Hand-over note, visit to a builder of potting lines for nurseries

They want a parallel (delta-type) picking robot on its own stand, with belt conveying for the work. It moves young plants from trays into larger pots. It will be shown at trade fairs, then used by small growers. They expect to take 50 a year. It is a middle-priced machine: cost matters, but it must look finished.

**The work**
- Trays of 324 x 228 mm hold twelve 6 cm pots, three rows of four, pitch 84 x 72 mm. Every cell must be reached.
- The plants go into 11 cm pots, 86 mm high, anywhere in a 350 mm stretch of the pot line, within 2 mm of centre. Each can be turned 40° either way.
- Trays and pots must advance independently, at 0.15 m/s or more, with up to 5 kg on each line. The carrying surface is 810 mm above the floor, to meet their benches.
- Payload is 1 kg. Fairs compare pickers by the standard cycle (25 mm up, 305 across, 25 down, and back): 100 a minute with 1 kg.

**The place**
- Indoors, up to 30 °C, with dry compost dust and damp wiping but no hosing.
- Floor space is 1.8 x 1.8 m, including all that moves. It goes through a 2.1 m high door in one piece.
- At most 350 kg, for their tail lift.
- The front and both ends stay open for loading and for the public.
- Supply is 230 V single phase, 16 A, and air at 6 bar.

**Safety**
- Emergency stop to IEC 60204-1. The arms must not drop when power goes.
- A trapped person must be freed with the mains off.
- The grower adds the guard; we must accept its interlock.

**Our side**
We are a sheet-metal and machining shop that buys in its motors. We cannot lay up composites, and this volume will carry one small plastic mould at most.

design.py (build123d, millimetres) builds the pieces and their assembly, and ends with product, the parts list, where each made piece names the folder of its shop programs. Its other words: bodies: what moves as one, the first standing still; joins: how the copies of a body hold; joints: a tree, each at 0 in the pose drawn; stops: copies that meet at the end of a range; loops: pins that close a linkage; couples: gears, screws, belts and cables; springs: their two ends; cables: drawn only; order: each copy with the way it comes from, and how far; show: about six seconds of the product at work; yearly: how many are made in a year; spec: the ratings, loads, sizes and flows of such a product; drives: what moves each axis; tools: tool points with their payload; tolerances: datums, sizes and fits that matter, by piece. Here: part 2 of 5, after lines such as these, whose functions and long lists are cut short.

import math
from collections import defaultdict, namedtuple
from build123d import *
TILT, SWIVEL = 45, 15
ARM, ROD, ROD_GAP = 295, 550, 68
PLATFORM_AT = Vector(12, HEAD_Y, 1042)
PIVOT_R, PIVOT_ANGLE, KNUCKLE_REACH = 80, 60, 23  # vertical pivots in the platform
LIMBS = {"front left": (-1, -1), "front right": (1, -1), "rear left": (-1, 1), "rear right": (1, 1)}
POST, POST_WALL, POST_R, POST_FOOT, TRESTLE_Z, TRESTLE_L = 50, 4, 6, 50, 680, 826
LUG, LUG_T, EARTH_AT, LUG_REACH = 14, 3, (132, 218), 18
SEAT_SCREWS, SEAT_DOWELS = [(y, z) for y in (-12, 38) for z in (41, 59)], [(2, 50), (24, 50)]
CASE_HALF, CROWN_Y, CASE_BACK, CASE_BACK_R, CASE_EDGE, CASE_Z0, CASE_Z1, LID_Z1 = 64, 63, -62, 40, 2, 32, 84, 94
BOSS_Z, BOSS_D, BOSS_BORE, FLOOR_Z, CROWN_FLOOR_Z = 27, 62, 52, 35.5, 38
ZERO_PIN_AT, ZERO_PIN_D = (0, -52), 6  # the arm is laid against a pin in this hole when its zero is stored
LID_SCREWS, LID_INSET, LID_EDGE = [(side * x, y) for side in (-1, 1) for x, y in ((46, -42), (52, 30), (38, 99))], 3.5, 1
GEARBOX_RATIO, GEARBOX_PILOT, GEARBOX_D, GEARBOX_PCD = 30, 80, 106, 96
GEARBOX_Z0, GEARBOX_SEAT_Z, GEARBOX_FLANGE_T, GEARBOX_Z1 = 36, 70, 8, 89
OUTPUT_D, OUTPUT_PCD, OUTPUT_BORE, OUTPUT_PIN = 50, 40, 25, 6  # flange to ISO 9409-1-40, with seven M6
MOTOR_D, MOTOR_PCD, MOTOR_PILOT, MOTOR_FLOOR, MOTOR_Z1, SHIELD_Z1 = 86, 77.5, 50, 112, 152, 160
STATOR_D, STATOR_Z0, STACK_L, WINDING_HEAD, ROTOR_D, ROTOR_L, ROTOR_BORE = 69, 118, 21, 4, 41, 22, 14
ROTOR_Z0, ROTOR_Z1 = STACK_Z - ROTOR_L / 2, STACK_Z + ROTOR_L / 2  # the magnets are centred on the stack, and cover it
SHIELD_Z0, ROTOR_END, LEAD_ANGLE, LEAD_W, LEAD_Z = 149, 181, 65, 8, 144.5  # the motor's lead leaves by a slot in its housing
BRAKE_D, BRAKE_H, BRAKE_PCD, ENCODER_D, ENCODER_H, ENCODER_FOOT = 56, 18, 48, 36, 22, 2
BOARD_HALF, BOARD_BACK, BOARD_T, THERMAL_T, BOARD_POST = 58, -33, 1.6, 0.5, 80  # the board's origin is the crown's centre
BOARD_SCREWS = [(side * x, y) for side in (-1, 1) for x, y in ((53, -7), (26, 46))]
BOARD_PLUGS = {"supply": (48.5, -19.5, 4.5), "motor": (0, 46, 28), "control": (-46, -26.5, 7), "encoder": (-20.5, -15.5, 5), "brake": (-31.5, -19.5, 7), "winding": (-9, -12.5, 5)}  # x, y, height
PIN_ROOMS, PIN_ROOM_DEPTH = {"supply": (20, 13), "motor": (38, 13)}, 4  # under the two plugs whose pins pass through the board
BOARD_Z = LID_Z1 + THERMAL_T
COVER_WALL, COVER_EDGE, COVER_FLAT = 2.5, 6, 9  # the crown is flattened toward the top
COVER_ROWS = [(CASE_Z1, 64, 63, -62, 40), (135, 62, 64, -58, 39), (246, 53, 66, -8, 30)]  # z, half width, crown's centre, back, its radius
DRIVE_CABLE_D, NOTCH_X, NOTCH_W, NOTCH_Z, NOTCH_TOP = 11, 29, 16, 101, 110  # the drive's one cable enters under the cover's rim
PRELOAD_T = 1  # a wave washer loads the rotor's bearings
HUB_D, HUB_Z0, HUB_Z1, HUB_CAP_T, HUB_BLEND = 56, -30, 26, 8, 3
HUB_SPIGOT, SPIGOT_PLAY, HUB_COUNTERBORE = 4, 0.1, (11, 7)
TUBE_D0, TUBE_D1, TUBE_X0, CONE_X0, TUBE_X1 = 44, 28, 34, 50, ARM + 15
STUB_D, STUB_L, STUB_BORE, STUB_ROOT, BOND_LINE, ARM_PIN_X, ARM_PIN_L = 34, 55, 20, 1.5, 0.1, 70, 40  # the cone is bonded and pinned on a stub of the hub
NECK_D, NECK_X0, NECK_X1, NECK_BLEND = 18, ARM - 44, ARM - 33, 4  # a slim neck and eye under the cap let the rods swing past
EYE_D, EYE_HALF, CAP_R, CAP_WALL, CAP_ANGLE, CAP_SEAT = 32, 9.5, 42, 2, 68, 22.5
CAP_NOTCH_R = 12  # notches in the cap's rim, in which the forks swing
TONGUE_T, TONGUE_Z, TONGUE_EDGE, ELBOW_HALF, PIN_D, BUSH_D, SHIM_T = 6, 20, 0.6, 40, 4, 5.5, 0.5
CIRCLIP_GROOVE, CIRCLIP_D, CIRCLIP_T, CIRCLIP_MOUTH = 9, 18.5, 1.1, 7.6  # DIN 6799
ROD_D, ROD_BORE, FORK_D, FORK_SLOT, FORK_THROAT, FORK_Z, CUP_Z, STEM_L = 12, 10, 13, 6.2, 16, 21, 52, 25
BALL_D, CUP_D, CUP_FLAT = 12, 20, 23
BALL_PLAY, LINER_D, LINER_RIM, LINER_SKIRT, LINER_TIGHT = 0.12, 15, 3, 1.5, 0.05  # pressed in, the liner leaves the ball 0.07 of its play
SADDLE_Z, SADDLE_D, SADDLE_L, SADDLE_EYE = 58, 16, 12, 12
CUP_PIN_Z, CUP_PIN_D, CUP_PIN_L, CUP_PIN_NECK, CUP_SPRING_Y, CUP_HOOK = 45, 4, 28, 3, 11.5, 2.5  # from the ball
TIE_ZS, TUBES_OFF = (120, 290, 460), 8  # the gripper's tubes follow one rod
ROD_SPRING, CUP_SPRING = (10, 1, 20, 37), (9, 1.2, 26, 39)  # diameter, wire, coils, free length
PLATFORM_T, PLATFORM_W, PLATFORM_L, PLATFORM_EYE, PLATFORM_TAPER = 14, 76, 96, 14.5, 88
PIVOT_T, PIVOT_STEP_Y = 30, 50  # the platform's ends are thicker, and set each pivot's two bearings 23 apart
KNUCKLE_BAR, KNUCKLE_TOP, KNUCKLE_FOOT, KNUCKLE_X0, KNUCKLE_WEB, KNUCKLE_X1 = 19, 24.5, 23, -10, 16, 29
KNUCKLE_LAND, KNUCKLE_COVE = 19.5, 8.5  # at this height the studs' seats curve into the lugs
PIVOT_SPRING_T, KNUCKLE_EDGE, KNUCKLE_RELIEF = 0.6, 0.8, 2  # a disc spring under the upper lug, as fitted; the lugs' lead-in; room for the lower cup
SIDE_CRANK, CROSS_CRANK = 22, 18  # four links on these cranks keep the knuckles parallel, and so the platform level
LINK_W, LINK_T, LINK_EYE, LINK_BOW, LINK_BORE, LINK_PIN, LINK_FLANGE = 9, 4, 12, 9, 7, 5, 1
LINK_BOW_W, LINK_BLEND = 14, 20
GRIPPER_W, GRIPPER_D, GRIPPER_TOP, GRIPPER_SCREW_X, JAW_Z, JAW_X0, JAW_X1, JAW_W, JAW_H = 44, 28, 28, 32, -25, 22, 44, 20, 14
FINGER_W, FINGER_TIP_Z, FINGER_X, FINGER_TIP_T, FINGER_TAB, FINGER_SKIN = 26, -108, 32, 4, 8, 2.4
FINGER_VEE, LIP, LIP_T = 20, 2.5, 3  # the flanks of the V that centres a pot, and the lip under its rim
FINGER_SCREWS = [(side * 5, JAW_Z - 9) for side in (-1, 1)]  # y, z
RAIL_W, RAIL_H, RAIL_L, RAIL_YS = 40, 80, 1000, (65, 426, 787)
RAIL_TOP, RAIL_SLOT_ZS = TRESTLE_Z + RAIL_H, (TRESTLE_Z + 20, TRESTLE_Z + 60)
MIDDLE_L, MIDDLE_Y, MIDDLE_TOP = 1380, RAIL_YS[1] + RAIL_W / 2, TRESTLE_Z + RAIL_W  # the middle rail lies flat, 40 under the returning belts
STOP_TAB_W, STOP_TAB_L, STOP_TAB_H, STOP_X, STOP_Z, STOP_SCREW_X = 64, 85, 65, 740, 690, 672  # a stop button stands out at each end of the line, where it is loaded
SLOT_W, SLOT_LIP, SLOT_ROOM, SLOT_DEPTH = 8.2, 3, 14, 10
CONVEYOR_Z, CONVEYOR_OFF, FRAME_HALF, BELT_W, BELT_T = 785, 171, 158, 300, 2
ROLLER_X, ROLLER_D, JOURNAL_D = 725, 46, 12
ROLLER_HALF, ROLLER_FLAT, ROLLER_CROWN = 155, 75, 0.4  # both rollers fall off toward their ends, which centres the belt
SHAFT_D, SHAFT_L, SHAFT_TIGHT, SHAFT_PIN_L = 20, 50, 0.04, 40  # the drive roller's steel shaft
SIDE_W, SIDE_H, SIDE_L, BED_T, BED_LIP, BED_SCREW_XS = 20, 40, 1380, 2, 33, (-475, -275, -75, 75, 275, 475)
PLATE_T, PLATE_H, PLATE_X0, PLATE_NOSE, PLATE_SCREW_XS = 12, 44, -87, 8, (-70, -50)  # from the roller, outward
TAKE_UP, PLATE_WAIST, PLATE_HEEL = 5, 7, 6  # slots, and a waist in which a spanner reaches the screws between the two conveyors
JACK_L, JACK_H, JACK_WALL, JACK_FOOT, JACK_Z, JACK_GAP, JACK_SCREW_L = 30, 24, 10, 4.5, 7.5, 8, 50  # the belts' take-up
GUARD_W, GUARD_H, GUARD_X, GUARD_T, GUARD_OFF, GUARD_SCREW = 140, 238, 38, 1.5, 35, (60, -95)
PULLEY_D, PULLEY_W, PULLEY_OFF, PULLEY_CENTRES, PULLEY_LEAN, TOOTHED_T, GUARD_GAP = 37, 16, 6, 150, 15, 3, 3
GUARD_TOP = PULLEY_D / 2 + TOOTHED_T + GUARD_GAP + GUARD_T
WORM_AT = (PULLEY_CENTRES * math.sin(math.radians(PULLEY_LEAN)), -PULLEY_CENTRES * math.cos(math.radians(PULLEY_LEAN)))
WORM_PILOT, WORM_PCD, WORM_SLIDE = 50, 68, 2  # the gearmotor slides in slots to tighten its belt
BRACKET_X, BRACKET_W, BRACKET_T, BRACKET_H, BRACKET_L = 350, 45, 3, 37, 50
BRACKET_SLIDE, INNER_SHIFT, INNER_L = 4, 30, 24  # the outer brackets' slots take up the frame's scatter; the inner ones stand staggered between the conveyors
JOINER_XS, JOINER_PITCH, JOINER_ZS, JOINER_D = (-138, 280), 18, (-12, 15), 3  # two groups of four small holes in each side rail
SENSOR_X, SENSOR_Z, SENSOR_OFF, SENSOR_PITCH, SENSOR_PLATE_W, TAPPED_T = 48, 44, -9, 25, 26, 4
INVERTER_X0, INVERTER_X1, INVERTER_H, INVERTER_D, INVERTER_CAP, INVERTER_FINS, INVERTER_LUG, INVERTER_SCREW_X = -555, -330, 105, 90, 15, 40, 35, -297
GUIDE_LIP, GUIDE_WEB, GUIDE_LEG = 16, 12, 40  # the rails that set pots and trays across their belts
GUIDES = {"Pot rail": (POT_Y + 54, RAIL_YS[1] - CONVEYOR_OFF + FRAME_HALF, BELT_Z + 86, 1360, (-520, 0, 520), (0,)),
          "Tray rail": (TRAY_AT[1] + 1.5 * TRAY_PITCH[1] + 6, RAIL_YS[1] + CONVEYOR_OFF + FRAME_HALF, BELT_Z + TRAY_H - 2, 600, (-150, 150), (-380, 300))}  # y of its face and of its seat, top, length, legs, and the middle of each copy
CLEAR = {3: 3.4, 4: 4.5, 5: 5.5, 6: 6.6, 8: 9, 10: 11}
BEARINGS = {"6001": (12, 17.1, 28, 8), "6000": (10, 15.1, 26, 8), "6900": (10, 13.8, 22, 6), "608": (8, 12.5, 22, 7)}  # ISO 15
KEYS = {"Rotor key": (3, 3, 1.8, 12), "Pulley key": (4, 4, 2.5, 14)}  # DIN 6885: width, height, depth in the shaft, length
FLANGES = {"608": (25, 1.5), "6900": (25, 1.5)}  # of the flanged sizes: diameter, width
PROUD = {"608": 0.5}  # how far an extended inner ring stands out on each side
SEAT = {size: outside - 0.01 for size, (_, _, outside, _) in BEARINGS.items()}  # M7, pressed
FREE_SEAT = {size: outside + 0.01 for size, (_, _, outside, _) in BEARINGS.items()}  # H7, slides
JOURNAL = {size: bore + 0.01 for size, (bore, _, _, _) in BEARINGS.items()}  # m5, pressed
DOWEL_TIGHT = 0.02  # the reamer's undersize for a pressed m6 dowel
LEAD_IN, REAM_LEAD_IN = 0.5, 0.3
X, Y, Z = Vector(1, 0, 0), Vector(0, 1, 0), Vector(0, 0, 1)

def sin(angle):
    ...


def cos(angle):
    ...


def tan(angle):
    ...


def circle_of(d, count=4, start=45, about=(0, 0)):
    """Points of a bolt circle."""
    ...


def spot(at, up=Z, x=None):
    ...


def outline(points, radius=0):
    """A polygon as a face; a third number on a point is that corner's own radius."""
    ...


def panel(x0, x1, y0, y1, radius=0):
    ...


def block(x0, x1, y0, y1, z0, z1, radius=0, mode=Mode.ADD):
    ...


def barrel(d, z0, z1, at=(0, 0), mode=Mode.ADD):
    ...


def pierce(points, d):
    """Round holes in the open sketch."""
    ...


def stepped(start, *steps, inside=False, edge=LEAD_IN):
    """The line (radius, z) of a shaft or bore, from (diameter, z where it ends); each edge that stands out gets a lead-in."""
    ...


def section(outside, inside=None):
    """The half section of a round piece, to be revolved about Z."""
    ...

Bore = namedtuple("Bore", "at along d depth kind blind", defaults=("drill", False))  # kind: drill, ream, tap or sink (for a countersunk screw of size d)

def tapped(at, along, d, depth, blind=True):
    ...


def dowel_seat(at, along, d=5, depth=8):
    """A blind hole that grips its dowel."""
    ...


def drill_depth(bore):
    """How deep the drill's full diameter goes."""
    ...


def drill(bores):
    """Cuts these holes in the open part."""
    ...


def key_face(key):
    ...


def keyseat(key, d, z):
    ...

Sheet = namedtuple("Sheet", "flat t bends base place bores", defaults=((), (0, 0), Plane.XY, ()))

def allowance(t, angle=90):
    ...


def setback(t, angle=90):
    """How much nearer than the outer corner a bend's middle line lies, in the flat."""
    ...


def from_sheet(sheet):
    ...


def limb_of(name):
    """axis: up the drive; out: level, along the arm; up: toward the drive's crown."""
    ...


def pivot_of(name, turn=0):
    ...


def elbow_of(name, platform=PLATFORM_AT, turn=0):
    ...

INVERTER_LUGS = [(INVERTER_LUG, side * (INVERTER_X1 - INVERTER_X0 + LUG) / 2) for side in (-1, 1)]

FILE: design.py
# ================================================================ drive
def drive_face(half=CASE_HALF, crown=CROWN_Y, back=CASE_BACK, corner=CASE_BACK_R, inset=0):
    """The section of case and cover: a round crown over the driver board, flat sides, a rounded back."""
    half, back, corner = half - inset, back + inset, corner - inset
    with BuildSketch() as face:
        with BuildLine():
            ThreePointArc((half, crown), (0, crown + half), (-half, crown))
            Line((-half, crown), (-half, back + corner))
            RadiusArc((-half, back + corner), (corner - half, back), -corner)
            Line((corner - half, back), (half - corner, back))
            RadiusArc((half - corner, back), (half, back + corner), -corner)
            Line((half, back + corner), (half, crown))
        make_face()
    return face.sketch


def counterbore(points, d, z0, z1):
    for at in points:
        barrel(d, z0, z1, at, Mode.SUBTRACT)


CASE_BORE = [(BOSS_BORE, FLOOR_Z), (GEARBOX_PILOT, GEARBOX_SEAT_Z), (GEARBOX_D + 1, CASE_Z1)]
CROWN_ROOM = outline([(side * x, y) for side in (1, -1) for x, y in ((54, 60), (54, 86), (28, 86), (28, 116))[::side]], 11)
GEARBOX_SCREWS = circle_of(GEARBOX_PCD, 6, 30)
CASE_HOLES = [tapped((*p, CASE_Z1), -Z, 5, 13) for p in LID_SCREWS] + [tapped((*p, GEARBOX_SEAT_Z), -Z, 5, 13) for p in GEARBOX_SCREWS]
ZERO_PIN_BORE = Bore(Vector(*ZERO_PIN_AT, CASE_Z0), Z, ZERO_PIN_D, 12, "ream", True)


def case_side_bores(hand):
    side = -hand * CASE_HALF
    return [tapped((side, *p), X * hand, 6, 10) for p in SEAT_SCREWS] + [dowel_seat((side, *p), X * hand) for p in SEAT_DOWELS]


def make_gear_case(hand):
    with BuildPart() as case:
        extrude(Pos(0, 0, CASE_Z0) * drive_face(), CASE_Z1 - CASE_Z0)
        chamfer(case.edges().group_by(Axis.Z)[0], CASE_EDGE)
        barrel(BOSS_D, BOSS_Z, CASE_Z0)
        extrude(Pos(0, 0, CROWN_FLOOR_Z) * CROWN_ROOM, CASE_Z1 - CROWN_FLOOR_Z, dir=Z, mode=Mode.SUBTRACT)
        revolve(section(stepped(BOSS_Z, *CASE_BORE, inside=True)), Axis.Z, mode=Mode.SUBTRACT)
        drill([*CASE_HOLES, ZERO_PIN_BORE, *case_side_bores(hand)])
    return case.part


def on_board(x, y):
    return x, y + CROWN_Y


def pin_rooms():
    """In the board's coordinates."""
    return [Pos(*BOARD_PLUGS[name][:2]) * panel(-w / 2, w / 2, -h / 2, h / 2, 4.5) for name, (w, h) in PIN_ROOMS.items()]


LID_COUNTERBORE, LID_T = (9.5, 5.5), LID_Z1 - CASE_Z1
LID_HOLES = [Bore(Vector(*p, LID_Z1), -Z, CLEAR[5], LID_T) for p in LID_SCREWS]
LID_HOLES += [tapped((*on_board(*p), LID_Z1), -Z, d, LID_T, False) for d, points in ((3, BOARD_SCREWS), (4, [(0, 0)])) for p in points]
LID_MOTOR_HOLES = [Bore(Vector(*p, CASE_Z1), Z, 4, LID_T, "sink") for p in circle_of(MOTOR_PCD)]


def make_gear_lid():
    """Its one bore centres the motor on the gearbox, its edge centres the cover, and it takes the heat of motor and board to the case."""
    with BuildPart() as lid:
        extrude(Pos(0, 0, CASE_Z1) * drive_face(inset=LID_INSET), LID_T)
        chamfer(lid.edges().group_by(Axis.Z)[-1], LID_EDGE)
        revolve(section(stepped(CASE_Z1, (MOTOR_PILOT, LID_Z1), inside=True)), Axis.Z, mode=Mode.SUBTRACT)
        extrude([Pos(0, CROWN_Y, LID_Z1) * room for room in pin_rooms()], PIN_ROOM_DEPTH, dir=-Z, mode=Mode.SUBTRACT)
        counterbore(LID_SCREWS, LID_COUNTERBORE[0], LID_Z1 - LID_COUNTERBORE[1], LID_Z1)
        drill(LID_HOLES + LID_MOTOR_HOLES)
    return lid.part


MOTOR_BEARING_Z = MOTOR_FLOOR - BEARINGS["6000"][3]
HOUSING_OUTSIDE = stepped(LID_Z1 - 3, (MOTOR_PILOT - 0.03, LID_Z1), (MOTOR_D, MOTOR_Z1))
HOUSING_INSIDE = stepped(LID_Z1 - 3, (22, MOTOR_BEARING_Z), (FREE_SEAT["6000"], MOTOR_FLOOR), (STATOR_D - 4, STATOR_Z0), (STATOR_D + 0.04, MOTOR_Z1), inside=True)
HOUSING_BORES = [tapped((*p, z), way, 4, 12) for p in circle_of(MOTOR_PCD) for z, way in ((LID_Z1, Z), (MOTOR_Z1, -Z))]


def make_motor_housing():
    with BuildPart() as housing:
        revolve(section(HOUSING_OUTSIDE, HOUSING_INSIDE), Axis.Z)
        extrude(Pos(0, 0, MOTOR_Z1) * Rot(0, 0, LEAD_ANGLE) * panel(0, MOTOR_D, -LEAD_W / 2, LEAD_W / 2), MOTOR_Z1 - LEAD_Z + LEAD_W / 2, dir=-Z, mode=Mode.SUBTRACT)
        drill(HOUSING_BORES)
    return housing.part


SHIELD_OUTSIDE = stepped(SHIELD_Z0, (STATOR_D, MOTOR_Z1), (MOTOR_D, SHIELD_Z1))
SHIELD_INSIDE = stepped(SHIELD_Z0, (FREE_SEAT["6000"], SHIELD_Z0 + BEARINGS["6000"][3] + PRELOAD_T), (22, SHIELD_Z1), inside=True)
BRAKE_SCREWS, BRAKE_Z1 = circle_of(BRAKE_PCD, 3, 90), SHIELD_Z1 + BRAKE_H
SHIELD_BORES = [Bore(Vector(*p, SHIELD_Z1), -Z, CLEAR[4], SHIELD_Z1 - MOTOR_Z1) for p in circle_of(MOTOR_PCD)]
SHIELD_BORES += [tapped((*p, SHIELD_Z1), -Z, 3, SHIELD_Z1 - SHIELD_Z0, False) for p in BRAKE_SCREWS]


def make_motor_shield():
    with BuildPart() as shield:
        revolve(section(SHIELD_OUTSIDE, SHIELD_INSIDE), Axis.Z)
        drill(SHIELD_BORES)
    return shield.part


SPINDLE_D, SPINDLE_Z0, SPINDLE_Z1, MAGNET_D, MAGNET_SINK = 9, 81, 102, 6.1, 1.5
ROTOR_LINE = stepped(SPINDLE_Z0, (SPINDLE_D - 0.02, SPINDLE_Z1), (JOURNAL["6000"], MOTOR_FLOOR), (ROTOR_BORE - 0.04, ROTOR_Z0 - 4), (17, ROTOR_Z0), (ROTOR_BORE - 0.04, SHIELD_Z0),
                     (JOURNAL["6000"], SHIELD_Z1 - 1), (SPINDLE_D - 0.02, ROTOR_END), edge=0.3)
ROTOR_KEYS = [("Rotor key", SPINDLE_D, SPINDLE_Z0 + 9), ("Rotor key", SPINDLE_D, SHIELD_Z1 + BRAKE_H / 2)]


def make_rotor_shaft():
    with BuildPart() as shaft:
        revolve(section(ROTOR_LINE), Axis.Z)
        for key in ROTOR_KEYS:
            keyseat(*key)
        barrel(MAGNET_D, ROTOR_END - MAGNET_SINK, ROTOR_END, mode=Mode.SUBTRACT)
    return shaft.part


def board_face():
    """It fills the crown, and has a wing on each side of the motor."""
    with BuildSketch() as face:
        Circle(BOARD_HALF)
        split(bisect_by=Plane.XZ, keep=Keep.BOTTOM)
        add(panel(-BOARD_HALF, BOARD_HALF, BOARD_BACK, 0))
        pierce([(0, -CROWN_Y)], MOTOR_D + 6)
        fillet(face.vertices().group_by(Axis.Y)[0], 2)
        pierce(BOARD_SCREWS, 3.2)
        pierce([(0, 0)], 4.3)
    return face.sketch


def make_driver_board():
    with BuildPart() as board:
        extrude(board_face(), BOARD_T)
    return board.part


def cover_body(wall):
    (z0, half0, crown0, _, _), (z1, half1, crown1, _, _) = COVER_ROWS[1:]
    low, high = Vector(0, crown0 + half0 + 1 - wall, z0), Vector(0, crown1 + half1 - COVER_FLAT - wall, z1)
    with BuildPart() as body:
        loft([Pos(0, 0, z - wall * (z == z1)) * drive_face(*row, inset=wall) for z, *row in COVER_ROWS], ruled=True)
        split(bisect_by=Plane(low, z_dir=(high - low).cross(X)), keep=Keep.BOTTOM)
        fillet(body.edges().group_by(Axis.Z)[-1], COVER_EDGE - wall)
    return body.part


def notch_face(grow=0):
    """Seen along y; its flanks have draft."""
    half = NOTCH_W / 2 + grow
    return outline([(NOTCH_X - half - 1, CASE_Z1), (NOTCH_X + half + 1, CASE_Z1), (NOTCH_X + half, NOTCH_TOP + grow, 5 + grow), (NOTCH_X - half, NOTCH_TOP + grow, 5 + grow)])


COVER_TOP, COVER_SEAT_Z = COVER_ROWS[-1][0], BOARD_Z + BOARD_T + BOARD_POST + COVER_WALL
COVER_BORES = [Bore(Vector(0, CROWN_Y, COVER_SEAT_Z), -Z, CLEAR[4], COVER_WALL)]


def cover_moulding():
    """An even shell, with a deep well for its one screw. Nothing else stands high inside it, so it comes off under the boom:
    40 up its axis, then level toward the head's middle until its rim clears the encoder, then out to the side."""
    with BuildPart() as shell:
        add(cover_body(0))
        add(cover_body(COVER_WALL), mode=Mode.SUBTRACT)
        extrude(Plane.XZ.offset(-CASE_BACK - 10) * notch_face(), 12, dir=-Y, mode=Mode.SUBTRACT)
        with Locations((0, CROWN_Y)):
            add(Solid.revolve(section([(5.8, COVER_SEAT_Z - COVER_WALL), (7, COVER_TOP - 1)]), 360, Axis.Z))
            fillet(shell.edges(Select.NEW), COVER_WALL / 2)
            add(Solid.revolve(section([(3.8, COVER_SEAT_Z), (5, COVER_TOP)]), 360, Axis.Z), mode=Mode.SUBTRACT)
    return shell.part


def make_drive_cover():
    with BuildPart() as cover:
        add(cover_moulding())
        drill(COVER_BORES)
    return cover.part


# ================================================================ arm: x along it, z along the shoulder's axis
HUB_END = HUB_Z1 + HUB_SPIGOT
HUB_OUTSIDE = stepped(HUB_Z0, (HUB_D, HUB_Z1), (OUTPUT_BORE - SPIGOT_PLAY, HUB_END))
OUTPUT_PIN_AT, *OUTPUT_SCREWS = circle_of(OUTPUT_PCD, 8, 0)
HUB_HOLES = [Bore(Vector(*p, HUB_Z0), Z, CLEAR[6], HUB_Z1 - HUB_Z0) for p in OUTPUT_SCREWS]
HUB_CAP_THREAD, HUB_PIN_BORE = tapped((0, 0, HUB_Z0), Z, 8, 19), dowel_seat((*OUTPUT_PIN_AT, HUB_Z1), -Z, OUTPUT_PIN, 9)

STUB_END = TUBE_X0 + STUB_L
STUB_HOLLOW, STUB_PIN_BORE = Bore(X * -STUB_END, X, STUB_BORE, STUB_L - 5, blind=True), Bore(Vector(-ARM_PIN_X, 0, STUB_D / 2), -Z, PIN_D - DOWEL_TIGHT, STUB_D, "ream")


def make_arm_hub():
    """One piece with the stub that carries the arm, toward -x. Seven M6 at 11 kN clamp it to the gearbox's flange, where friction alone holds 230 N m.
    At the shoulder's peak the stub's root bears 27 MPa and the bond 1.9 MPa; at its rating, 9 and 0.6."""
    with BuildPart() as hub:
        revolve(section(HUB_OUTSIDE), Axis.Z)
        with BuildSketch(Plane.YZ):
            Circle(TUBE_D0 / 2)
        extrude(amount=-TUBE_X0)
        fillet(hub.edges(Select.NEW), HUB_BLEND)
        with BuildSketch(Plane.YZ.offset(-TUBE_X0)):
            Circle(STUB_D / 2)
        extrude(amount=-STUB_L)
        fillet(hub.edges().filter_by(GeomType.CIRCLE).filter_by(lambda edge: math.isclose(edge.radius, STUB_D / 2)).sort_by(Axis.X)[-1], STUB_ROOT)
        chamfer(hub.edges().sort_by(Axis.X)[0], LEAD_IN)
        counterbore(OUTPUT_SCREWS, HUB_COUNTERBORE[0], HUB_Z0, HUB_Z0 + HUB_COUNTERBORE[1])
        drill([*HUB_HOLES, HUB_CAP_THREAD, HUB_PIN_BORE, STUB_HOLLOW])
        drill([STUB_PIN_BORE])
    return hub.part


HUB_CAP_OUTSIDE = stepped(HUB_Z0 - HUB_CAP_T, (HUB_D, HUB_Z0), edge=1)
HUB_CAP_BORES = [Bore(Vector(0, 0, HUB_Z0 - HUB_CAP_T), Z, 8, HUB_CAP_T, "sink")]


def make_hub_cap():
    with BuildPart() as cap:
        revolve(section(HUB_CAP_OUTSIDE), Axis.Z)
        drill(HUB_CAP_BORES)
    return cap.part


def flanged_bore(size, half):
    """One bore right through, with a recess at each end for a bearing's flange."""
    d, t = FLANGES[size]
    return stepped(-half, (d + 0.4, t - half), (SEAT[size], half - t), (d + 0.4, half), inside=True, edge=0.3)


SOCKET_R = STUB_D / 2 + BOND_LINE
TUBE_OUTSIDE = [(TUBE_D0 / 2, TUBE_X0), (TUBE_D0 / 2, CONE_X0), (TUBE_D1 / 2, NECK_X0), (NECK_D / 2, NECK_X1)]
TUBE_SOCKET = [(SOCKET_R + STUB_ROOT, TUBE_X0), (SOCKET_R, TUBE_X0 + STUB_ROOT), (SOCKET_R, STUB_END + 3), (16, 122)]
TUBE_DRILLED = [(12.5, 122), (12.5, 200), (10, 200), (10, 236)]
EYE_BORE = stepped(-EYE_HALF, (SEAT["6900"], EYE_HALF), inside=True, edge=REAM_LEAD_IN)
EYE_FLANGE_Z = EYE_HALF + FLANGES["6900"][1]  # the bearings' flanges lie on the eye's flats
EYE_SEAT_Z = EYE_FLANGE_Z - BEARINGS["6900"][3]
TO_CAP = Vector(0, -sin(CAP_ANGLE), cos(CAP_ANGLE))
TUBE_PIN_BORE, CAP_THREAD = Bore(Vector(TUBE_D0 / 2 - 0.5, 0, ARM_PIN_X), -X, PIN_D, TUBE_D0 - 1, "ream"), tapped(Z * ARM + TO_CAP * EYE_D / 2, -TO_CAP, 4, 8, False)


def tube_profile():
    """The outside as turned: cone, neck, and a ball for the elbow's eye."""
    r, neck, tip = EYE_D / 2, NECK_D / 2, TUBE_X1 - ARM
    throat = (neck, ARM - math.sqrt(r**2 - neck**2))
    with BuildSketch(Plane.XZ) as half:
        with BuildLine():
            Polyline((0, TUBE_X1), (0, TUBE_X0), *TUBE_OUTSIDE, throat)
            ThreePointArc(throat, (r, ARM), pole := (math.sqrt(r**2 - tip**2), TUBE_X1))
            Line(pole, (0, TUBE_X1))
        make_face()
        fillet(half.vertices().filter_by(lambda corner: math.isclose(corner.X, neck)), NECK_BLEND)
    return half.sketch


def make_arm_tube():
    """Along z, in one piece with the elbow's eye. The pin's hole lies along x like the eye's bore, and so sets the elbow parallel to the shoulder."""
    with BuildPart() as tube:
        revolve(tube_profile(), Axis.Z)
        revolve(section(TUBE_SOCKET + TUBE_DRILLED), Axis.Z, mode=Mode.SUBTRACT)
        for side in (-1, 1):
            block(side * EYE_HALF, side * EYE_D, -EYE_D, EYE_D, ARM - EYE_D / 2, ARM + EYE_D / 2, mode=Mode.SUBTRACT)
        add(spot(Z * ARM, X, Z) * Solid.revolve(section(EYE_BORE), 360, Axis.Z), mode=Mode.SUBTRACT)
        drill([TUBE_PIN_BORE, CAP_THREAD])
    return tube.part


def make_elbow_cap():
    """Half a ball over +x, on a boss that saddles the eye; two cheeks on the bearings' flanges clock it."""
    with BuildPart() as cap:
        Sphere(CAP_R)
        Sphere(CAP_R - CAP_WALL, mode=Mode.SUBTRACT)
        split(bisect_by=Plane.YZ, keep=Keep.TOP)
        Cylinder(CAP_NOTCH_R, 2 * CAP_R, mode=Mode.SUBTRACT)
        with BuildSketch(Plane.YZ.offset(10)):
            Circle(6.5)
        extrude(amount=CAP_R - 11)
        block(10, EYE_D / 2 + 2, -7, 7, -EYE_FLANGE_Z - 2.5, EYE_FLANGE_Z + 2.5)
        add(Solid.make_sphere(EYE_D / 2) & Solid.make_cylinder(EYE_D, 2 * EYE_HALF + 0.4, Plane.XY.offset(-EYE_HALF - 0.2)), mode=Mode.SUBTRACT)
        Cylinder(FLANGES["6900"][0] / 2 + 0.5, 2 * EYE_FLANGE_Z + 0.4, mode=Mode.SUBTRACT)
        drill([Bore(X * CAP_R, -X, 8, CAP_R - CAP_SEAT), Bore(X * CAP_R, -X, CLEAR[4], CAP_R)])
    return cap.part


CLIP_Z = -EYE_FLANGE_Z - SHIM_T - CIRCLIP_T
ELBOW_LINE = stepped(-ELBOW_HALF, (9.98, EYE_FLANGE_Z), (12, EYE_FLANGE_Z + 3), (10, ELBOW_HALF), edge=0.4)
ELBOW_GROOVE = (CIRCLIP_GROOVE, CLIP_Z - 0.05, CLIP_Z + CIRCLIP_T)  # DIN 6799
ELBOW_BORES = [Bore(Vector(0, TONGUE_T / 2, s * ROD_GAP / 2), -Y, BUSH_D, TONGUE_T, "ream") for s in (-1, 1)]


def make_elbow_shaft():
    with BuildPart() as shaft:
        revolve(section(ELBOW_LINE), Axis.Z)
        d, z0, z1 = ELBOW_GROOVE
        revolve(section([(6, z0), (6, z1)], [(d / 2, z0), (d / 2, z1)]), Axis.Z, mode=Mode.SUBTRACT)
        flank, tip = TONGUE_T / 2, ELBOW_HALF - TONGUE_EDGE
        flat = [(flank, TONGUE_Z), (6, TONGUE_Z), (6, ELBOW_HALF + 1), (flank - TONGUE_EDGE - 1, ELBOW_HALF + 1), (flank, tip)]
        extrude([Plane.YZ * outline([(side * y, end * z) for y, z in flat]) for side in (-1, 1) for end in (-1, 1)], 6, both=True, mode=Mode.SUBTRACT)
        drill(ELBOW_BORES)
    return shaft.part


# ================================================================ rods: z along the rod, x toward its partner
STEM_D = ROD_BORE - 0.1
FORK_LINE = [(3.5, -FORK_D / 2), (FORK_D / 2, 3 - FORK_D / 2), *stepped(0, (FORK_D, FORK_Z), (STEM_D, FORK_Z + STEM_L))[2:]]
FORK_BORES = [Bore(Y * FORK_D / 2, -Y, PIN_D - DOWEL_TIGHT, FORK_D, "ream")]


def make_fork():
    with BuildPart() as fork:
        revolve(section(FORK_LINE), Axis.Z)
        block(-FORK_D, FORK_D, -FORK_SLOT / 2, FORK_SLOT / 2, -FORK_D, FORK_THROAT, mode=Mode.SUBTRACT)
        drill(FORK_BORES)
    return fork.part


CUP_LINE = [*stepped(-CUP_Z - STEM_L, (STEM_D, -CUP_Z))[:2], (STEM_D / 2, -CUP_Z), (ROD_D / 2, -CUP_Z), (ROD_D / 2, -18), (CUP_D / 2, -7), (CUP_D / 2, 4.5), (5.5, CUP_D / 2)]
CUP_BORES = [Bore(Vector(0, 0, 0), -X, LINER_D, LINER_RIM, "ream", True)]
CUP_PIN_BORES = [Bore(Vector(0, ROD_D / 2, -CUP_PIN_Z), -Y, CUP_PIN_D, ROD_D, "ream")]


def make_cup():
    """The ball's centre is the origin; the rod lies toward -z."""
    with BuildPart() as cup:
        revolve(section(CUP_LINE), Axis.Z)
        block(0, CUP_D, -CUP_D, CUP_D, -CUP_FLAT, CUP_D, mode=Mode.SUBTRACT)
        drill(CUP_BORES + CUP_PIN_BORES)
    return cup.part


LINER_CORE, LINER_CONE = LINER_D / 2 - 0.15, drill_depth(CUP_BORES[0])
LINER_LINE = [(1.5, -LINER_CONE - 0.6 * (LINER_CORE - 1.5)), (LINER_CORE, -LINER_CONE), ((LINER_D + LINER_TIGHT) / 2, 0.3 - LINER_RIM), ((LINER_D + LINER_TIGHT) / 2, LINER_SKIRT)]


def make_cup_liner():
    """It seats on the drill's cone. Its skirt reaches past the ball's middle, so the rod's force can't wedge the ball out."""
    r, play = BALL_D / 2, BALL_PLAY / 2
    with BuildPart() as liner:
        revolve(section(LINER_LINE), Axis.Z)
        with BuildSketch(Plane.XZ):
            with BuildLine():
                Polyline((play, -r), (0, -r), (0, LINER_SKIRT), (r + play, LINER_SKIRT), (r + play, 0))
                RadiusArc((r + play, 0), (play, -r), r)
            make_face()
        revolve(axis=Axis.Z, mode=Mode.SUBTRACT)
    return liner.part


CUP_PIN_LINE = stepped(-CUP_PIN_L / 2, (CUP_PIN_D + 0.02, CUP_PIN_L / 2), edge=0.4)
CUP_PIN_GROOVES = [(CUP_PIN_NECK, side * CUP_SPRING_Y - 0.8, side * CUP_SPRING_Y + 0.8) for side in (-1, 1)]


def make_cup_pin():
    """It crosses the rod's axis, so the springs on its two necks keep their length as the rods swing."""
    with BuildPart() as pin:
        revolve(section(CUP_PIN_LINE), Axis.Z)
        for d, z0, z1 in CUP_PIN_GROOVES:
            revolve(section([(CUP_PIN_D, z0), (CUP_PIN_D, z1)], [(d / 2, z0), (d / 2, z1)]), Axis.Z, mode=Mode.SUBTRACT)
    return pin.part


SADDLE_BORES = [Bore(Z * (SADDLE_L / 2), -Z, ROD_D + 0.2, SADDLE_L)]


def make_saddle():
    with BuildPart() as saddle:
        Cylinder(SADDLE_D / 2, SADDLE_L)
        chamfer(saddle.edges().filter_by(GeomType.CIRCLE), 0.8)
        with BuildSketch(Plane.XZ):
            add(outline([(6.5, -4.5), (SADDLE_EYE - 1, -2.5), (SADDLE_EYE, -2.5), (SADDLE_EYE, 2.5), (SADDLE_EYE - 1, 2.5), (6.5, 4.5)]))
            with Locations((SADDLE_EYE, 0)):
                Circle(2.5)
                Circle(1.1, mode=Mode.SUBTRACT)
        extrude(amount=1.5, both=True)
        drill(SADDLE_BORES)
    return saddle.part


def spring_length():
    limb = limb_of("front right")
    along = (PLATFORM_AT + pivot_of("front right") + limb.out * KNUCKLE_REACH - elbow_of("front right")).normalized()
    across = (limb.axis - along * limb.axis.dot(along)).normalized()
    return (limb.axis * ROD_GAP - across * 2 * SADDLE_EYE).length


def make_spring():
    """Near the elbow: 6 to 13 N, which takes the play out of the forks."""
    d, wire, _, _ = ROD_SPRING
    return ring(d - 2 * wire, d, 0, spring_length())


CUP_SPRING_L = ROD_GAP - 2 * CUP_HOOK


def make_cup_spring():
    """Two of them, 41 N each, press a pair of cups on its balls with 75 N."""
    d, wire, _, _ = CUP_SPRING
    return ring(d - 2 * wire, d, 0, CUP_SPRING_L)


# ================================================================ platform
KNUCKLE_SLOT = PIVOT_T / 2 + PROUD["608"]
KNUCKLE_FLANKS = {1: KNUCKLE_SLOT + PIVOT_SPRING_T, -1: -KNUCKLE_SLOT}  # the inner faces of the upper and the lower lug


def knuckle_face(hand):
    """Seen along x; the bar with the two balls lies along the drive's axis, and the foot carries the cranks."""
    top, land, low = KNUCKLE_TOP, KNUCKLE_LAND, KNUCKLE_BAR / cos(TILT) - KNUCKLE_LAND
    corners = [(-low, top, 4), (low, top, 1), (low, land, KNUCKLE_COVE), (land, low, 1), (KNUCKLE_FOOT, -KNUCKLE_SLOT, 4), (KNUCKLE_FOOT, -top, 1),
               (-low, -top, 1), (-low, -land, KNUCKLE_COVE), (KNUCKLE_RELIEF - land, -low - KNUCKLE_RELIEF, 1)]
    return outline([(-hand * y, z, r) for y, z, r in corners])


def stud_bores(hand):
    bar = Vector(0, -hand * sin(TILT), cos(TILT))
    return [tapped(X * KNUCKLE_REACH + bar * s * KNUCKLE_BAR, bar * -s, 6, 12) for s in (-1, 1)]


def crank_bores(hand):
    """For the side link and the cross link; in the head, these cranks point along x and y."""
    side, cross = (crank.rotate(Axis.Z, -hand * SWIVEL) - Z * KNUCKLE_TOP for crank in (X * SIDE_CRANK, Y * (-hand * CROSS_CRANK)))
    return [tapped(side, Z, 4, 7.5), tapped(cross, Z, 4, KNUCKLE_TOP - KNUCKLE_SLOT + 1, False)]


def knuckle_bores(hand):
    lug = KNUCKLE_TOP - KNUCKLE_SLOT + 1
    return [Bore(Z * KNUCKLE_TOP, -Z, 8, lug, "ream"), tapped(-Z * KNUCKLE_TOP, Z, 6, lug, False), *stud_bores(hand), *crank_bores(hand)]


def make_knuckle(hand):
    with BuildPart() as knuckle:
        extrude(Plane.YZ.offset(KNUCKLE_X0) * knuckle_face(hand), KNUCKLE_X1 - KNUCKLE_X0)
        upper, lower = ([(KNUCKLE_X0, z + side * KNUCKLE_EDGE), (KNUCKLE_X0 + KNUCKLE_EDGE, z), (KNUCKLE_WEB, z)] for side, z in KNUCKLE_FLANKS.items())
        extrude(Plane.XZ * outline(upper + lower[::-1]), KNUCKLE_FOOT, both=True, mode=Mode.SUBTRACT)
        drill(knuckle_bores(hand))
    return knuckle.part


PIVOTS = [(pivot_of(name).X, pivot_of(name).Y) for name in LIMBS]
PIVOT_SEAT_Z = PIVOT_T / 2 - BEARINGS["608"][3]

PLATFORM_HOLES = [Bore(Vector(s * GRIPPER_SCREW_X, 0, PLATFORM_T / 2), -Z, CLEAR[4], PLATFORM_T) for s in (-1, 1)]
PLATFORM_WINDOW = panel(-GRIPPER_W / 2 - 0.3, GRIPPER_W / 2 + 0.3, -GRIPPER_D / 2 - 0.3, GRIPPER_D / 2 + 0.3, 5.5)
PLATFORM_POCKETS, PLATFORM_SKIN = [panel(-28, 28, s * 20, s * 42, 8) for s in (-1, 1)], 3  # from below


def platform_face():
    """Four arms that taper from a wide middle to their eyes."""
    def flank(side):
        edge = Vector(PIVOTS[-1]) + Vector(PLATFORM_EYE, 0).rotate(Axis.Z, PIVOT_ANGLE + side * PLATFORM_TAPER)
        return edge, Vector(-1, 0).rotate(Axis.Z, PIVOT_ANGLE + side * (PLATFORM_TAPER - 90))

    (a, down), (b, inward) = flank(-1), flank(1)
    waist, throat = a + down * ((PLATFORM_W / 2 - a.X) / down.X), b + inward * ((PLATFORM_L / 2 - b.Y) / inward.Y)
    quarter = [(waist.X, waist.Y, 15), (a.X, a.Y), (b.X, b.Y), (throat.X, throat.Y, 12)]
    half = quarter + [(-x, *rest) for x, *rest in quarter[::-1]]
    with BuildSketch() as face:
        add(outline(half + [(-x, -y, *rest) for x, y, *rest in half]))
        with Locations(*PIVOTS):
            Circle(PLATFORM_EYE)
    return face.sketch


def make_platform():
    top, end = PLATFORM_T / 2, PIVOT_T / 2
    with BuildPart() as platform:
        extrude(platform_face(), end, both=True)
        for side in (-1, 1):
            block(-PLATFORM_W, PLATFORM_W, -PIVOT_STEP_Y, PIVOT_STEP_Y, *sorted((side * top, side * end)), mode=Mode.SUBTRACT)
        extrude(PLATFORM_WINDOW, top, both=True, mode=Mode.SUBTRACT)
        extrude([Pos(0, 0, -top) * pocket for pocket in PLATFORM_POCKETS], PLATFORM_T - PLATFORM_SKIN, dir=Z, mode=Mode.SUBTRACT)
        bore = Solid.revolve(section(flanged_bore("608", end)), 360, Axis.Z)
        with Locations(*PIVOTS):
            add(bore, mode=Mode.SUBTRACT)
        drill(PLATFORM_HOLES)
    return platform.part


LINKS = {"Side link": (PIVOTS[-1][1], LINK_BOW, LINK_BOW_W), "Cross link": (PIVOTS[-1][0], 0, LINK_W)}  # half its length, how far it bows round the other's pin, its width


def link_face(name):
    (half, bow, wide), w = LINKS[name], LINK_W / 2
    with BuildSketch() as face:
        for side in (-1, 1):
            add(outline([(-w, side * half), (w, side * half), (bow - w + wide, side * (half - 20)), (bow - w + wide, 0), (bow - w, 0), (bow - w, side * (half - 20))]))
        with Locations((0, -half), (0, half)):
            Circle(LINK_EYE / 2)
        if bow:
            fillet(face.vertices(), LINK_BLEND)
    return face.sketch


def link_bores(name):
    return [Bore(Vector(0, side * LINKS[name][0], LINK_T), -Z, LINK_BORE, LINK_T, "ream") for side in (-1, 1)]


def make_link(name):
    with BuildPart() as link:
        extrude(link_face(name), LINK_T, dir=Z)
        drill(link_bores(name))
    return link.part


def vee(apex):
    """Seen from above: what a V with its apex there leaves open."""
    half = FINGER_W / 2 + 1
    return outline([(0, -half), (apex - half * tan(FINGER_VEE), -half), (apex, 0, 3), (apex - half * tan(FINGER_VEE), half), (0, half)])


def make_finger():
    """A stiff ribbed finger. Its upright V holds the pot's rim at two points, its lip carries the rim, and its root is a socket round the jaw."""
    root, top, out, tip = JAW_Z - JAW_H, JAW_Z - 0.5, JAW_X1 + FINGER_TAB, FINGER_X + FINGER_TIP_T
    back_at = lambda z: out + (tip - out) * (root - 3 - z) / (root - 3 - FINGER_TIP_Z)
    with BuildPart() as finger:
        with BuildSketch(Plane.XZ):
            add(outline([(JAW_X0, FINGER_TIP_Z), (tip, FINGER_TIP_Z, 2), (out, root - 3), (out, top), (JAW_X0, top)]))
            for k in range(4):
                z0, z1, x = root - 6 - 10 * k, root - 14 - 10 * k, FINGER_X + FINGER_SKIN
                add(outline([(x, z0), (back_at(z0) - FINGER_SKIN, z0), (back_at(z1) - FINGER_SKIN, z1), (x, z1)], 1), mode=Mode.SUBTRACT)
        extrude(amount=FINGER_W / 2, both=True)
        extrude(Pos(0, 0, top) * vee(FINGER_X), top - FINGER_TIP_Z - LIP_T, dir=-Z, mode=Mode.SUBTRACT)
        extrude(Pos(0, 0, FINGER_TIP_Z) * vee(FINGER_X - LIP), LIP_T, dir=Z, mode=Mode.SUBTRACT)
        block(0, JAW_X1, -JAW_W / 2 - 0.2, JAW_W / 2 + 0.2, root, top, mode=Mode.SUBTRACT)
        drill([Bore(Vector(out, *p), -X, CLEAR[4], FINGER_TAB) for p in FINGER_SCREWS])
    return finger.part


# ================================================================ conveyors
def t_slot():
    """An 8 mm slot, its mouth at the origin, running in along -x."""
    half = [(0, SLOT_W / 2), (-SLOT_LIP, SLOT_W / 2), (-SLOT_LIP, SLOT_ROOM / 2), (-SLOT_DEPTH, SLOT_ROOM / 2)]
    return outline(half + [(x, -y) for x, y in half[::-1]])


def rail_face():
    w, h = RAIL_W / 2, RAIL_H / 2
    with BuildSketch() as face:
        RectangleRounded(RAIL_W, RAIL_H, 3)
        add([Rot(0, 0, turn) * place * t_slot() for turn in (0, 180) for place in (Pos(w, -w), Pos(w, w), Pos(0, h) * Rot(0, 0, 90))], mode=Mode.SUBTRACT)
        RectangleRounded(RAIL_W - 6, 20, 2, mode=Mode.SUBTRACT)
        with Locations((0, w), (0, -w)):
            Circle(6.5, mode=Mode.SUBTRACT)
        with GridLocations(RAIL_W - 13, RAIL_H - 13, 2, 2):
            RectangleRounded(7, 7, 1, mode=Mode.SUBTRACT)
    return face.sketch


def make_support_rail(length):
    with BuildPart() as rail:
        extrude(Plane.YZ * rail_face(), length / 2, both=True)
    return rail.part


BED_Z = ROLLER_D / 2
SIDE_BORES = [tapped((x, -SIDE_W, 0), Y, 5, SIDE_W - SLOT_DEPTH + 1, False) for x in BED_SCREW_XS]
SIDE_BORES += [Bore(Vector(x + side * JOINER_PITCH / 2, 0, z), -Y, JOINER_D, 5) for x in JOINER_XS for side in (-1, 1) for z in JOINER_ZS]


def side_face():
    with BuildSketch() as face:
        add(panel(-SIDE_W, 0, BED_Z - SIDE_H, BED_Z, 1.5))
        add([t_slot(), panel(3 - SIDE_W, -3, 10, BED_Z - 3, 1), panel(3 - SIDE_W, -3, BED_Z - SIDE_H + 3, -10, 1)], mode=Mode.SUBTRACT)
    return face.sketch


def make_side_rail():
    with BuildPart() as rail:
        extrude(Plane.YZ * side_face(), SIDE_L / 2, both=True)
        drill(SIDE_BORES)
    return rail.part


def sheet_bed():
    back = setback(BED_T)
    bend = FRAME_HALF - SIDE_W - back
    with BuildSketch() as flat:
        add(panel(-SIDE_L / 2, SIDE_L / 2, -bend - BED_LIP + back, bend + BED_LIP - back, 3))
        pierce([(x, s * (bend + BED_Z - back)) for x in BED_SCREW_XS for s in (-1, 1)], CLEAR[5])
    return Sheet(flat.sketch, BED_T, [((-SIDE_L / 2, s * bend), (SIDE_L / 2, s * bend), -90) for s in (-1, 1)], (0, 0), Plane.XY.offset(BED_Z - BED_T))


def make_bed():
    return from_sheet(sheet_bed())


PULLEY_Z, ABUTMENT_D = FRAME_HALF + PLATE_T + PULLEY_OFF, 16
ROLLER_KEY = ("Pulley key", JOURNAL_D, PULLEY_Z + PULLEY_W / 2)
CROWN_LINE = [(ROLLER_D / 2 - ROLLER_CROWN, -ROLLER_HALF), (ROLLER_D / 2, -ROLLER_FLAT), (ROLLER_D / 2, ROLLER_FLAT), (ROLLER_D / 2 - ROLLER_CROWN, ROLLER_HALF)]
SHAFT_SOCKET = [(SHAFT_D / 2, ROLLER_HALF - SHAFT_L - 2), *stepped(0, (SHAFT_D, ROLLER_HALF), inside=True)[2:]]
SHAFT_LINE = stepped(ROLLER_HALF - SHAFT_L, (SHAFT_D + SHAFT_TIGHT, ROLLER_HALF), (SHAFT_D + 4, FRAME_HALF - 1), (ABUTMENT_D, FRAME_HALF), (JOURNAL["6001"], PULLEY_Z + PULLEY_W + 2))
SHAFT_PIN_Z = ROLLER_HALF - SHAFT_L + 15
ROLLER_PIN_BORE, SHAFT_PIN_BORE = (Bore(Vector(d / 2, 0, SHAFT_PIN_Z), -X, pin, d + 0.5, "ream") for d, pin in ((ROLLER_D, 5 - DOWEL_TIGHT), (SHAFT_D + SHAFT_TIGHT, 5)))


def roller_line(driven):
    journal = stepped(-FRAME_HALF - BEARINGS["6001"][3], (JOURNAL["6001"], -FRAME_HALF), (ABUTMENT_D, -ROLLER_HALF))[:-2] + [(ABUTMENT_D / 2, -ROLLER_HALF)]
    return journal + CROWN_LINE + ([] if driven else [(r, -z) for r, z in journal[::-1]])


def make_roller(driven):
    with BuildPart() as roller:
        revolve(section(roller_line(driven)), Axis.Z)
        if driven:
            revolve(section(SHAFT_SOCKET), Axis.Z, mode=Mode.SUBTRACT)
            drill([ROLLER_PIN_BORE])
    return roller.part


def make_drive_shaft():
    """Pressed into the drive roller and pinned. The toothed belt's 545 N, 22 outside the bearing, bend it with 71 MPa: 150 at the shoulder, where C45 lasts at 250."""
    with BuildPart() as shaft:
        revolve(section(SHAFT_LINE), Axis.Z)
        keyseat(*ROLLER_KEY)
        drill([SHAFT_PIN_BORE])
    return shaft.part


PLATE_SEAT, PLATE_RELIEF = (FREE_SEAT["6001"], BEARINGS["6001"][3]), 22
PLATE_SEAT_LINE = stepped(0, PLATE_SEAT, inside=True)[:2] + [(PLATE_SEAT[0] / 2, PLATE_SEAT[1])]
END_PLATE_FACE = outline([(PLATE_X0, -PLATE_H / 2, 3), (PLATE_NOSE + PLATE_H / 2, -PLATE_H / 2, 21), (PLATE_NOSE + PLATE_H / 2, PLATE_H / 2, 21), (PLATE_X0, PLATE_H / 2, 3)])
WAIST_X0, WAIST_X1 = PLATE_X0 + PLATE_HEEL, PLATE_SCREW_XS[1] + TAKE_UP + 7


def take_up_slot():
    with BuildSketch() as slot:
        with Locations((sum(PLATE_SCREW_XS) / 2, 0)):
            SlotCenterToCenter(PLATE_SCREW_XS[1] - PLATE_SCREW_XS[0] + 2 * TAKE_UP, CLEAR[6])
    return slot.sketch


def make_end_plate():
    """The roller's axis is z; the face on z = 0 lies on the side rail."""
    with BuildPart() as plate:
        extrude(END_PLATE_FACE, PLATE_T)
        revolve(section(PLATE_SEAT_LINE), Axis.Z, mode=Mode.SUBTRACT)
        barrel(PLATE_RELIEF, 0, PLATE_SEAT[1] + 1, mode=Mode.SUBTRACT)
        block(WAIST_X0, WAIST_X1, -PLATE_H, PLATE_H, PLATE_WAIST, PLATE_T, mode=Mode.SUBTRACT)
        extrude(take_up_slot(), PLATE_T, dir=Z, mode=Mode.SUBTRACT)
    return plate.part


JACK_X, JACK_CLAMP_X = PLATE_X0 - JACK_GAP - JACK_L, JACK_L - 10
JACK_FACE = outline([(0, 0), (JACK_L, 0), (JACK_L, JACK_FOOT), (JACK_WALL, JACK_FOOT), (JACK_WALL, PLATE_T), (0, PLATE_T)])
JACK_BORES = [Bore(Vector(JACK_CLAMP_X, 0, JACK_FOOT), -Z, 6, JACK_FOOT, "sink"), tapped((0, 0, JACK_Z), X, 5, JACK_WALL, False)]


def make_jack_block():
    """Its screw pushes an idler's end plate outward: both sides alike to stretch the belt, one side more to track it."""
    with BuildPart() as jack:
        extrude(Plane.XZ * JACK_FACE, JACK_H / 2, both=True)
        drill(JACK_BORES)
    return jack.part


GUARD_SCREWS, WORM_SCREWS = [(GUARD_X + s * GUARD_SCREW[0], GUARD_SCREW[1]) for s in (-1, 1)], circle_of(WORM_PCD, about=WORM_AT)
DRIVE_PLATE_HOLES = [Bore(Vector(-x, 0, 0), Z, CLEAR[6], PLATE_T) for x in PLATE_SCREW_XS] + [tapped((*p, 0), Z, 5, PLATE_T, False) for p in GUARD_SCREWS]


def drive_plate_face():
    with BuildSketch() as face:
        add(panel(GUARD_X - GUARD_W / 2, GUARD_X + GUARD_W / 2, GUARD_TOP - GUARD_H, GUARD_TOP, 3))
        with Locations(WORM_AT):
            SlotCenterToCenter(2 * WORM_SLIDE, WORM_PILOT + 0.6, rotation=90 + PULLEY_LEAN, mode=Mode.SUBTRACT)
    return face.sketch


def worm_slots():
    with BuildSketch() as slots:
        with Locations(*WORM_SCREWS):
            SlotCenterToCenter(2 * WORM_SLIDE, CLEAR[6], rotation=90 + PULLEY_LEAN)
    return slots.faces()


def make_drive_plate():
    with BuildPart() as plate:
        extrude(drive_plate_face(), PLATE_T, dir=Z)
        extrude(worm_slots(), PLATE_T, dir=Z, mode=Mode.SUBTRACT)
        revolve(section(PLATE_SEAT_LINE), Axis.Z, mode=Mode.SUBTRACT)
        barrel(PLATE_RELIEF, 0, PLATE_T, mode=Mode.SUBTRACT)
        drill(DRIVE_PLATE_HOLES)
    return plate.part


def sheet_guard():
    t, back, zone = GUARD_T, setback(GUARD_T), allowance(GUARD_T) / 2
    x, y, wall = GUARD_W / 2 - back, GUARD_H / 2 - back, GUARD_OFF + t - back - 0.3
    middle = (GUARD_X, GUARD_TOP - GUARD_H / 2)
    with BuildSketch() as flat:
        add([panel(-x - wall, x + wall, zone - y, y - zone), panel(zone - x, x - zone, -y - wall, y + wall)])
        pierce([(px - middle[0], py - middle[1]) for px, py in GUARD_SCREWS], CLEAR[5])
    bends = [((s * x, zone - y), (s * x, y - zone), -90) for s in (-1, 1)] + [((zone - x, s * y), (x - zone, s * y), -90) for s in (-1, 1)]
    return Sheet(flat.sketch, t, bends, (0, 0), Plane((*middle, PLATE_T + GUARD_OFF), x_dir=X, z_dir=Z))


def make_guard():
    return from_sheet(sheet_guard())


BRACKET_REACH = RAIL_YS[1] - CONVEYOR_OFF - FRAME_HALF - RAIL_YS[0]
INNER_REACH, INNER_XS = CONVEYOR_OFF - FRAME_HALF, [side * BRACKET_X + INNER_SHIFT for side in (-1, 1)]


def sheet_bracket():
    back = setback(BRACKET_T)
    with BuildSketch() as flat:
        add(panel(-BRACKET_W / 2, BRACKET_W / 2, -BRACKET_L, BRACKET_H - 2 * back, 3))
        pierce([(0, CONVEYOR_Z - RAIL_TOP - 2 * back)], CLEAR[6])
        with Locations((0, -BRACKET_REACH)):
            SlotCenterToCenter(2 * BRACKET_SLIDE, CLEAR[6], rotation=90, mode=Mode.SUBTRACT)
    return Sheet(flat.sketch, BRACKET_T, [((-BRACKET_W / 2, -back), (BRACKET_W / 2, -back), 90)], (0, -20))


def make_bracket():
    return from_sheet(sheet_bracket())


def sheet_inner_bracket():
    """It ties a conveyor's inner side to the middle rail. Its foot is drilled after bending, and its screw is reached through the gap between the conveyors."""
    back = setback(BRACKET_T)
    with BuildSketch() as flat:
        add(panel(-BRACKET_W / 2, BRACKET_W / 2, -INNER_L, RAIL_TOP - MIDDLE_TOP + BRACKET_H - 2 * back, 3))
        pierce([(0, CONVEYOR_Z - MIDDLE_TOP - 2 * back)], CLEAR[6])
    return Sheet(flat.sketch, BRACKET_T, [((-BRACKET_W / 2, -back), (BRACKET_W / 2, -back), 90)], (0, -20), bores=[Bore(Vector(0, -INNER_REACH, 0), Z, CLEAR[6], BRACKET_T)])


def make_inner_bracket():
    return from_sheet(sheet_inner_bracket())


def guide_legs(rear):
    """Where the guide rail's legs stand along this conveyor."""
    *_, legs, middles = GUIDES["Tray rail" if rear else "Pot rail"]
    return [x + leg for x in middles for leg in legs]


def sheet_guide_rail(name):
    """Its face is at y = 0. Between its legs it is narrow, so the other conveyor's inner brackets can be lowered past it."""
    face, seat, top, length, legs, _ = GUIDES[name]
    back, half = setback(BRACKET_T), GUIDE_LEG / 2
    bend = seat - face + BRACKET_T - back
    hole = bend + top - CONVEYOR_Z - back
    with BuildSketch() as flat:
        add(panel(-length / 2, length / 2, 2 * back - GUIDE_LIP, GUIDE_WEB, 3))
        add([panel(x - half, x + half, GUIDE_WEB - 4, hole + 10, 3) for x in legs])
        pierce([(x, hole) for x in legs], CLEAR[6])
    bends = [((-length / 2, back), (length / 2, back), -90)] + [((x - half, bend), (x + half, bend), -90) for x in legs]
    return Sheet(flat.sketch, BRACKET_T, bends, (0, GUIDE_WEB - 3))


def make_guide_rail(name):
    return from_sheet(sheet_guide_rail(name))


STOP_SCREWS = [(side * RAIL_W / 2, STOP_SCREW_X - STOP_X) for side in (-1, 1)]


def sheet_stop_tab():
    """It lies on the middle rail's end; its flange, at y = 0, hangs down and is the button's yellow ground."""
    back, half = setback(BRACKET_T), STOP_TAB_W / 2
    with BuildSketch() as flat:
        add(panel(-half, half, -STOP_TAB_L, STOP_TAB_H - 2 * back, 6))
        pierce(STOP_SCREWS, CLEAR[6])
        pierce([(0, MIDDLE_TOP + BRACKET_T - STOP_Z - 2 * back)], 22.5)
    return Sheet(flat.sketch, BRACKET_T, [((-half, -back), (half, -back), -90)], (0, -20))


def make_stop_tab():
    return from_sheet(sheet_stop_tab())


SENSOR_SCREWS = [(SENSOR_OFF + 5, SENSOR_Z + s * SENSOR_PITCH / 2) for s in (-1, 1)]


def sheet_sensor_plate():
    with BuildSketch() as flat:
        add(panel(-SENSOR_PLATE_W / 2, SENSOR_PLATE_W / 2, -17, SENSOR_Z + 19, 3))
        pierce([(0, 0)], CLEAR[6])
    return Sheet(flat.sketch, TAPPED_T, bores=[Bore(Vector(*p, TAPPED_T), -Z, CLEAR[3], TAPPED_T) for p in SENSOR_SCREWS])


def make_sensor_plate():
    return from_sheet(sheet_sensor_plate())


INVERTER = Plane((0, RAIL_YS[2] + RAIL_W / 2, 0), x_dir=-X, z_dir=Y)
INVERTER_AT = (-(INVERTER_X0 + INVERTER_X1) / 2, TRESTLE_Z + 4 + INVERTER_H / 2)


def sheet_inverter_plate():
    with BuildSketch() as flat:
        add(panel(-INVERTER_SCREW_X - 15, -INVERTER_X0 + LUG + 2, TRESTLE_Z + 4, TRESTLE_Z + 4 + INVERTER_H, 4))
        pierce([(-INVERTER_SCREW_X, z) for z in RAIL_SLOT_ZS], CLEAR[6])
    bores = [tapped(INVERTER.from_local_coords((INVERTER_AT[0] + dx, INVERTER_AT[1] + dz, TAPPED_T)), -Y, 4, TAPPED_T, False) for dz, dx in INVERTER_LUGS]
    return Sheet(flat.sketch, TAPPED_T, place=INVERTER, bores=bores)


def make_inverter_plate():
    return from_sheet(sheet_inverter_plate())


# ================================================================ bought parts
def revolved(outside, inside=None):
    with BuildPart() as piece:
        revolve(section(outside, inside), Axis.Z)
    return piece.part


def ring(bore, outside, z0, z1):
    return revolved([(outside / 2, z0), (outside / 2, z1)], [(bore / 2, z0), (bore / 2, z1)])


def hexagon(across, z0, z1, mode=Mode.ADD):
    extrude(Pos(0, 0, z0) * outline(circle_of(across / cos(30), 6, 0)), z1 - z0, dir=Z, mode=mode)


CAP_HEAD, SOCKET = {3: 5.5, 4: 7, 5: 8.5, 6: 10, 8: 13, 10: 16}, {3: 2.5, 4: 3, 5: 4, 6: 5, 8: 6, 10: 8}
BUTTON_HEAD = {3: 5.7, 4: 7.6, 5: 9.5, 6: 10.5, 10: 17.5}
SCREW_STANDARD = {"Cap": "ISO4762", "Button": "ISO7380", "Countersunk": "ISO10642", "Hexagon": "ISO4017"}
HEXAGON_HEAD = {5: (8, 3.5), 6: (10, 4)}


def make_screw(kind, d, length):
    r, tip = d / 2, min(0.12 * d, 0.6)
    if kind == "Cap":
        head = [(r, 0), (CAP_HEAD[d] / 2, 0), (CAP_HEAD[d] / 2, 0.9 * d), (0.45 * CAP_HEAD[d], d)]
    elif kind == "Button":
        rim = BUTTON_HEAD[d] / 2
        head = [(r, 0), (rim, 0), (rim, 0.08 * d), (0.9 * rim, 0.22 * d), (0.7 * rim, 0.41 * d), (0.45 * rim, 0.55 * d)]
    else:
        head = [(r, -0.62 * d), (1.12 * d, 0)]
    with BuildPart() as screw:
        revolve(section([(r - tip, -length), (r, tip - length), *head]), Axis.Z)
        hexagon(SOCKET[d] * (1 if kind == "Cap" else 0.75), head[-1][1] - 0.4 * d, head[-1][1], Mode.SUBTRACT)
    return screw.part


def make_bolt(d, length):
    across, height = HEXAGON_HEAD[d]
    with BuildPart() as bolt:
        revolve(section(stepped(-length, (d, 0))[:2] + [(d / 2, 0)]), Axis.Z)
        hexagon(across, 0, height)
    return bolt.part


def make_nut(d, across, height, collar=0):
    with BuildPart() as nut:
        hexagon(across, 0, height)
        if collar:
            barrel(across - 1, height, height + collar)
        barrel(d, 0, height + collar, mode=Mode.SUBTRACT)
    return nut.part


def make_dowel(d, length):
    return revolved(stepped(0, (d, length), edge=0.1 * d))


def make_key(key):
    with BuildPart() as bar:
        extrude(key_face(key), KEYS[key][1])
    return bar.part


def make_bearing_ring(size, outer):
    bore, middle, outside, width = BEARINGS[size]
    gap = 0.05 * outer
    race = stepped(0, (middle + 2 * gap, 0.4 * width + gap), (middle - 0.8 + 2 * gap, 0.6 * width - gap), (middle + 2 * gap, width), edge=0)
    if not outer:
        proud = PROUD.get(size, 0)
        return revolved([(middle / 2, -proud), *race[1:-1], (middle / 2, width + proud)], [(bore / 2, -proud), (bore / 2, width + proud)])
    steps = [(outside, width - FLANGES[size][1]), (FLANGES[size][0], width)] if size in FLANGES else [(outside, width)]
    return revolved(stepped(0, *steps, edge=0), race)


def make_bush(bore, d, length, flange_d, flange_t):
    """It reaches down from z = 0, with its flange above."""
    return revolved(stepped(-length, (d, 0), (flange_d, flange_t), edge=0.3), stepped(-length, (bore, flange_t), inside=True, edge=0.2))


def make_standoff(d, across, length, stud):
    with BuildPart() as standoff:
        hexagon(across, 0, length)
        if stud:
            barrel(d, -stud, 0)
        barrel(d, length - 11, length, mode=Mode.SUBTRACT)
    return standoff.part


def make_set_screw(d, length):
    with BuildPart() as screw:
        revolve(section(stepped(-length, (d, 0), edge=0.45)), Axis.Z)
        hexagon(d / 2, -2.5, 0, Mode.SUBTRACT)
    return screw.part


def make_tie():
    """Round a rod and the two air tubes."""
    with BuildPart() as tie:
        for grow, mode in ((1, Mode.ADD), (0, Mode.SUBTRACT)):
            barrel(ROD_D + 2 * grow, -2, 2, mode=mode)
            block(-TUBES_OFF - 2.1 - grow, 0, -4.2 - grow, 4.2 + grow, -2, 2, 2 + grow, mode)
    return tie.part
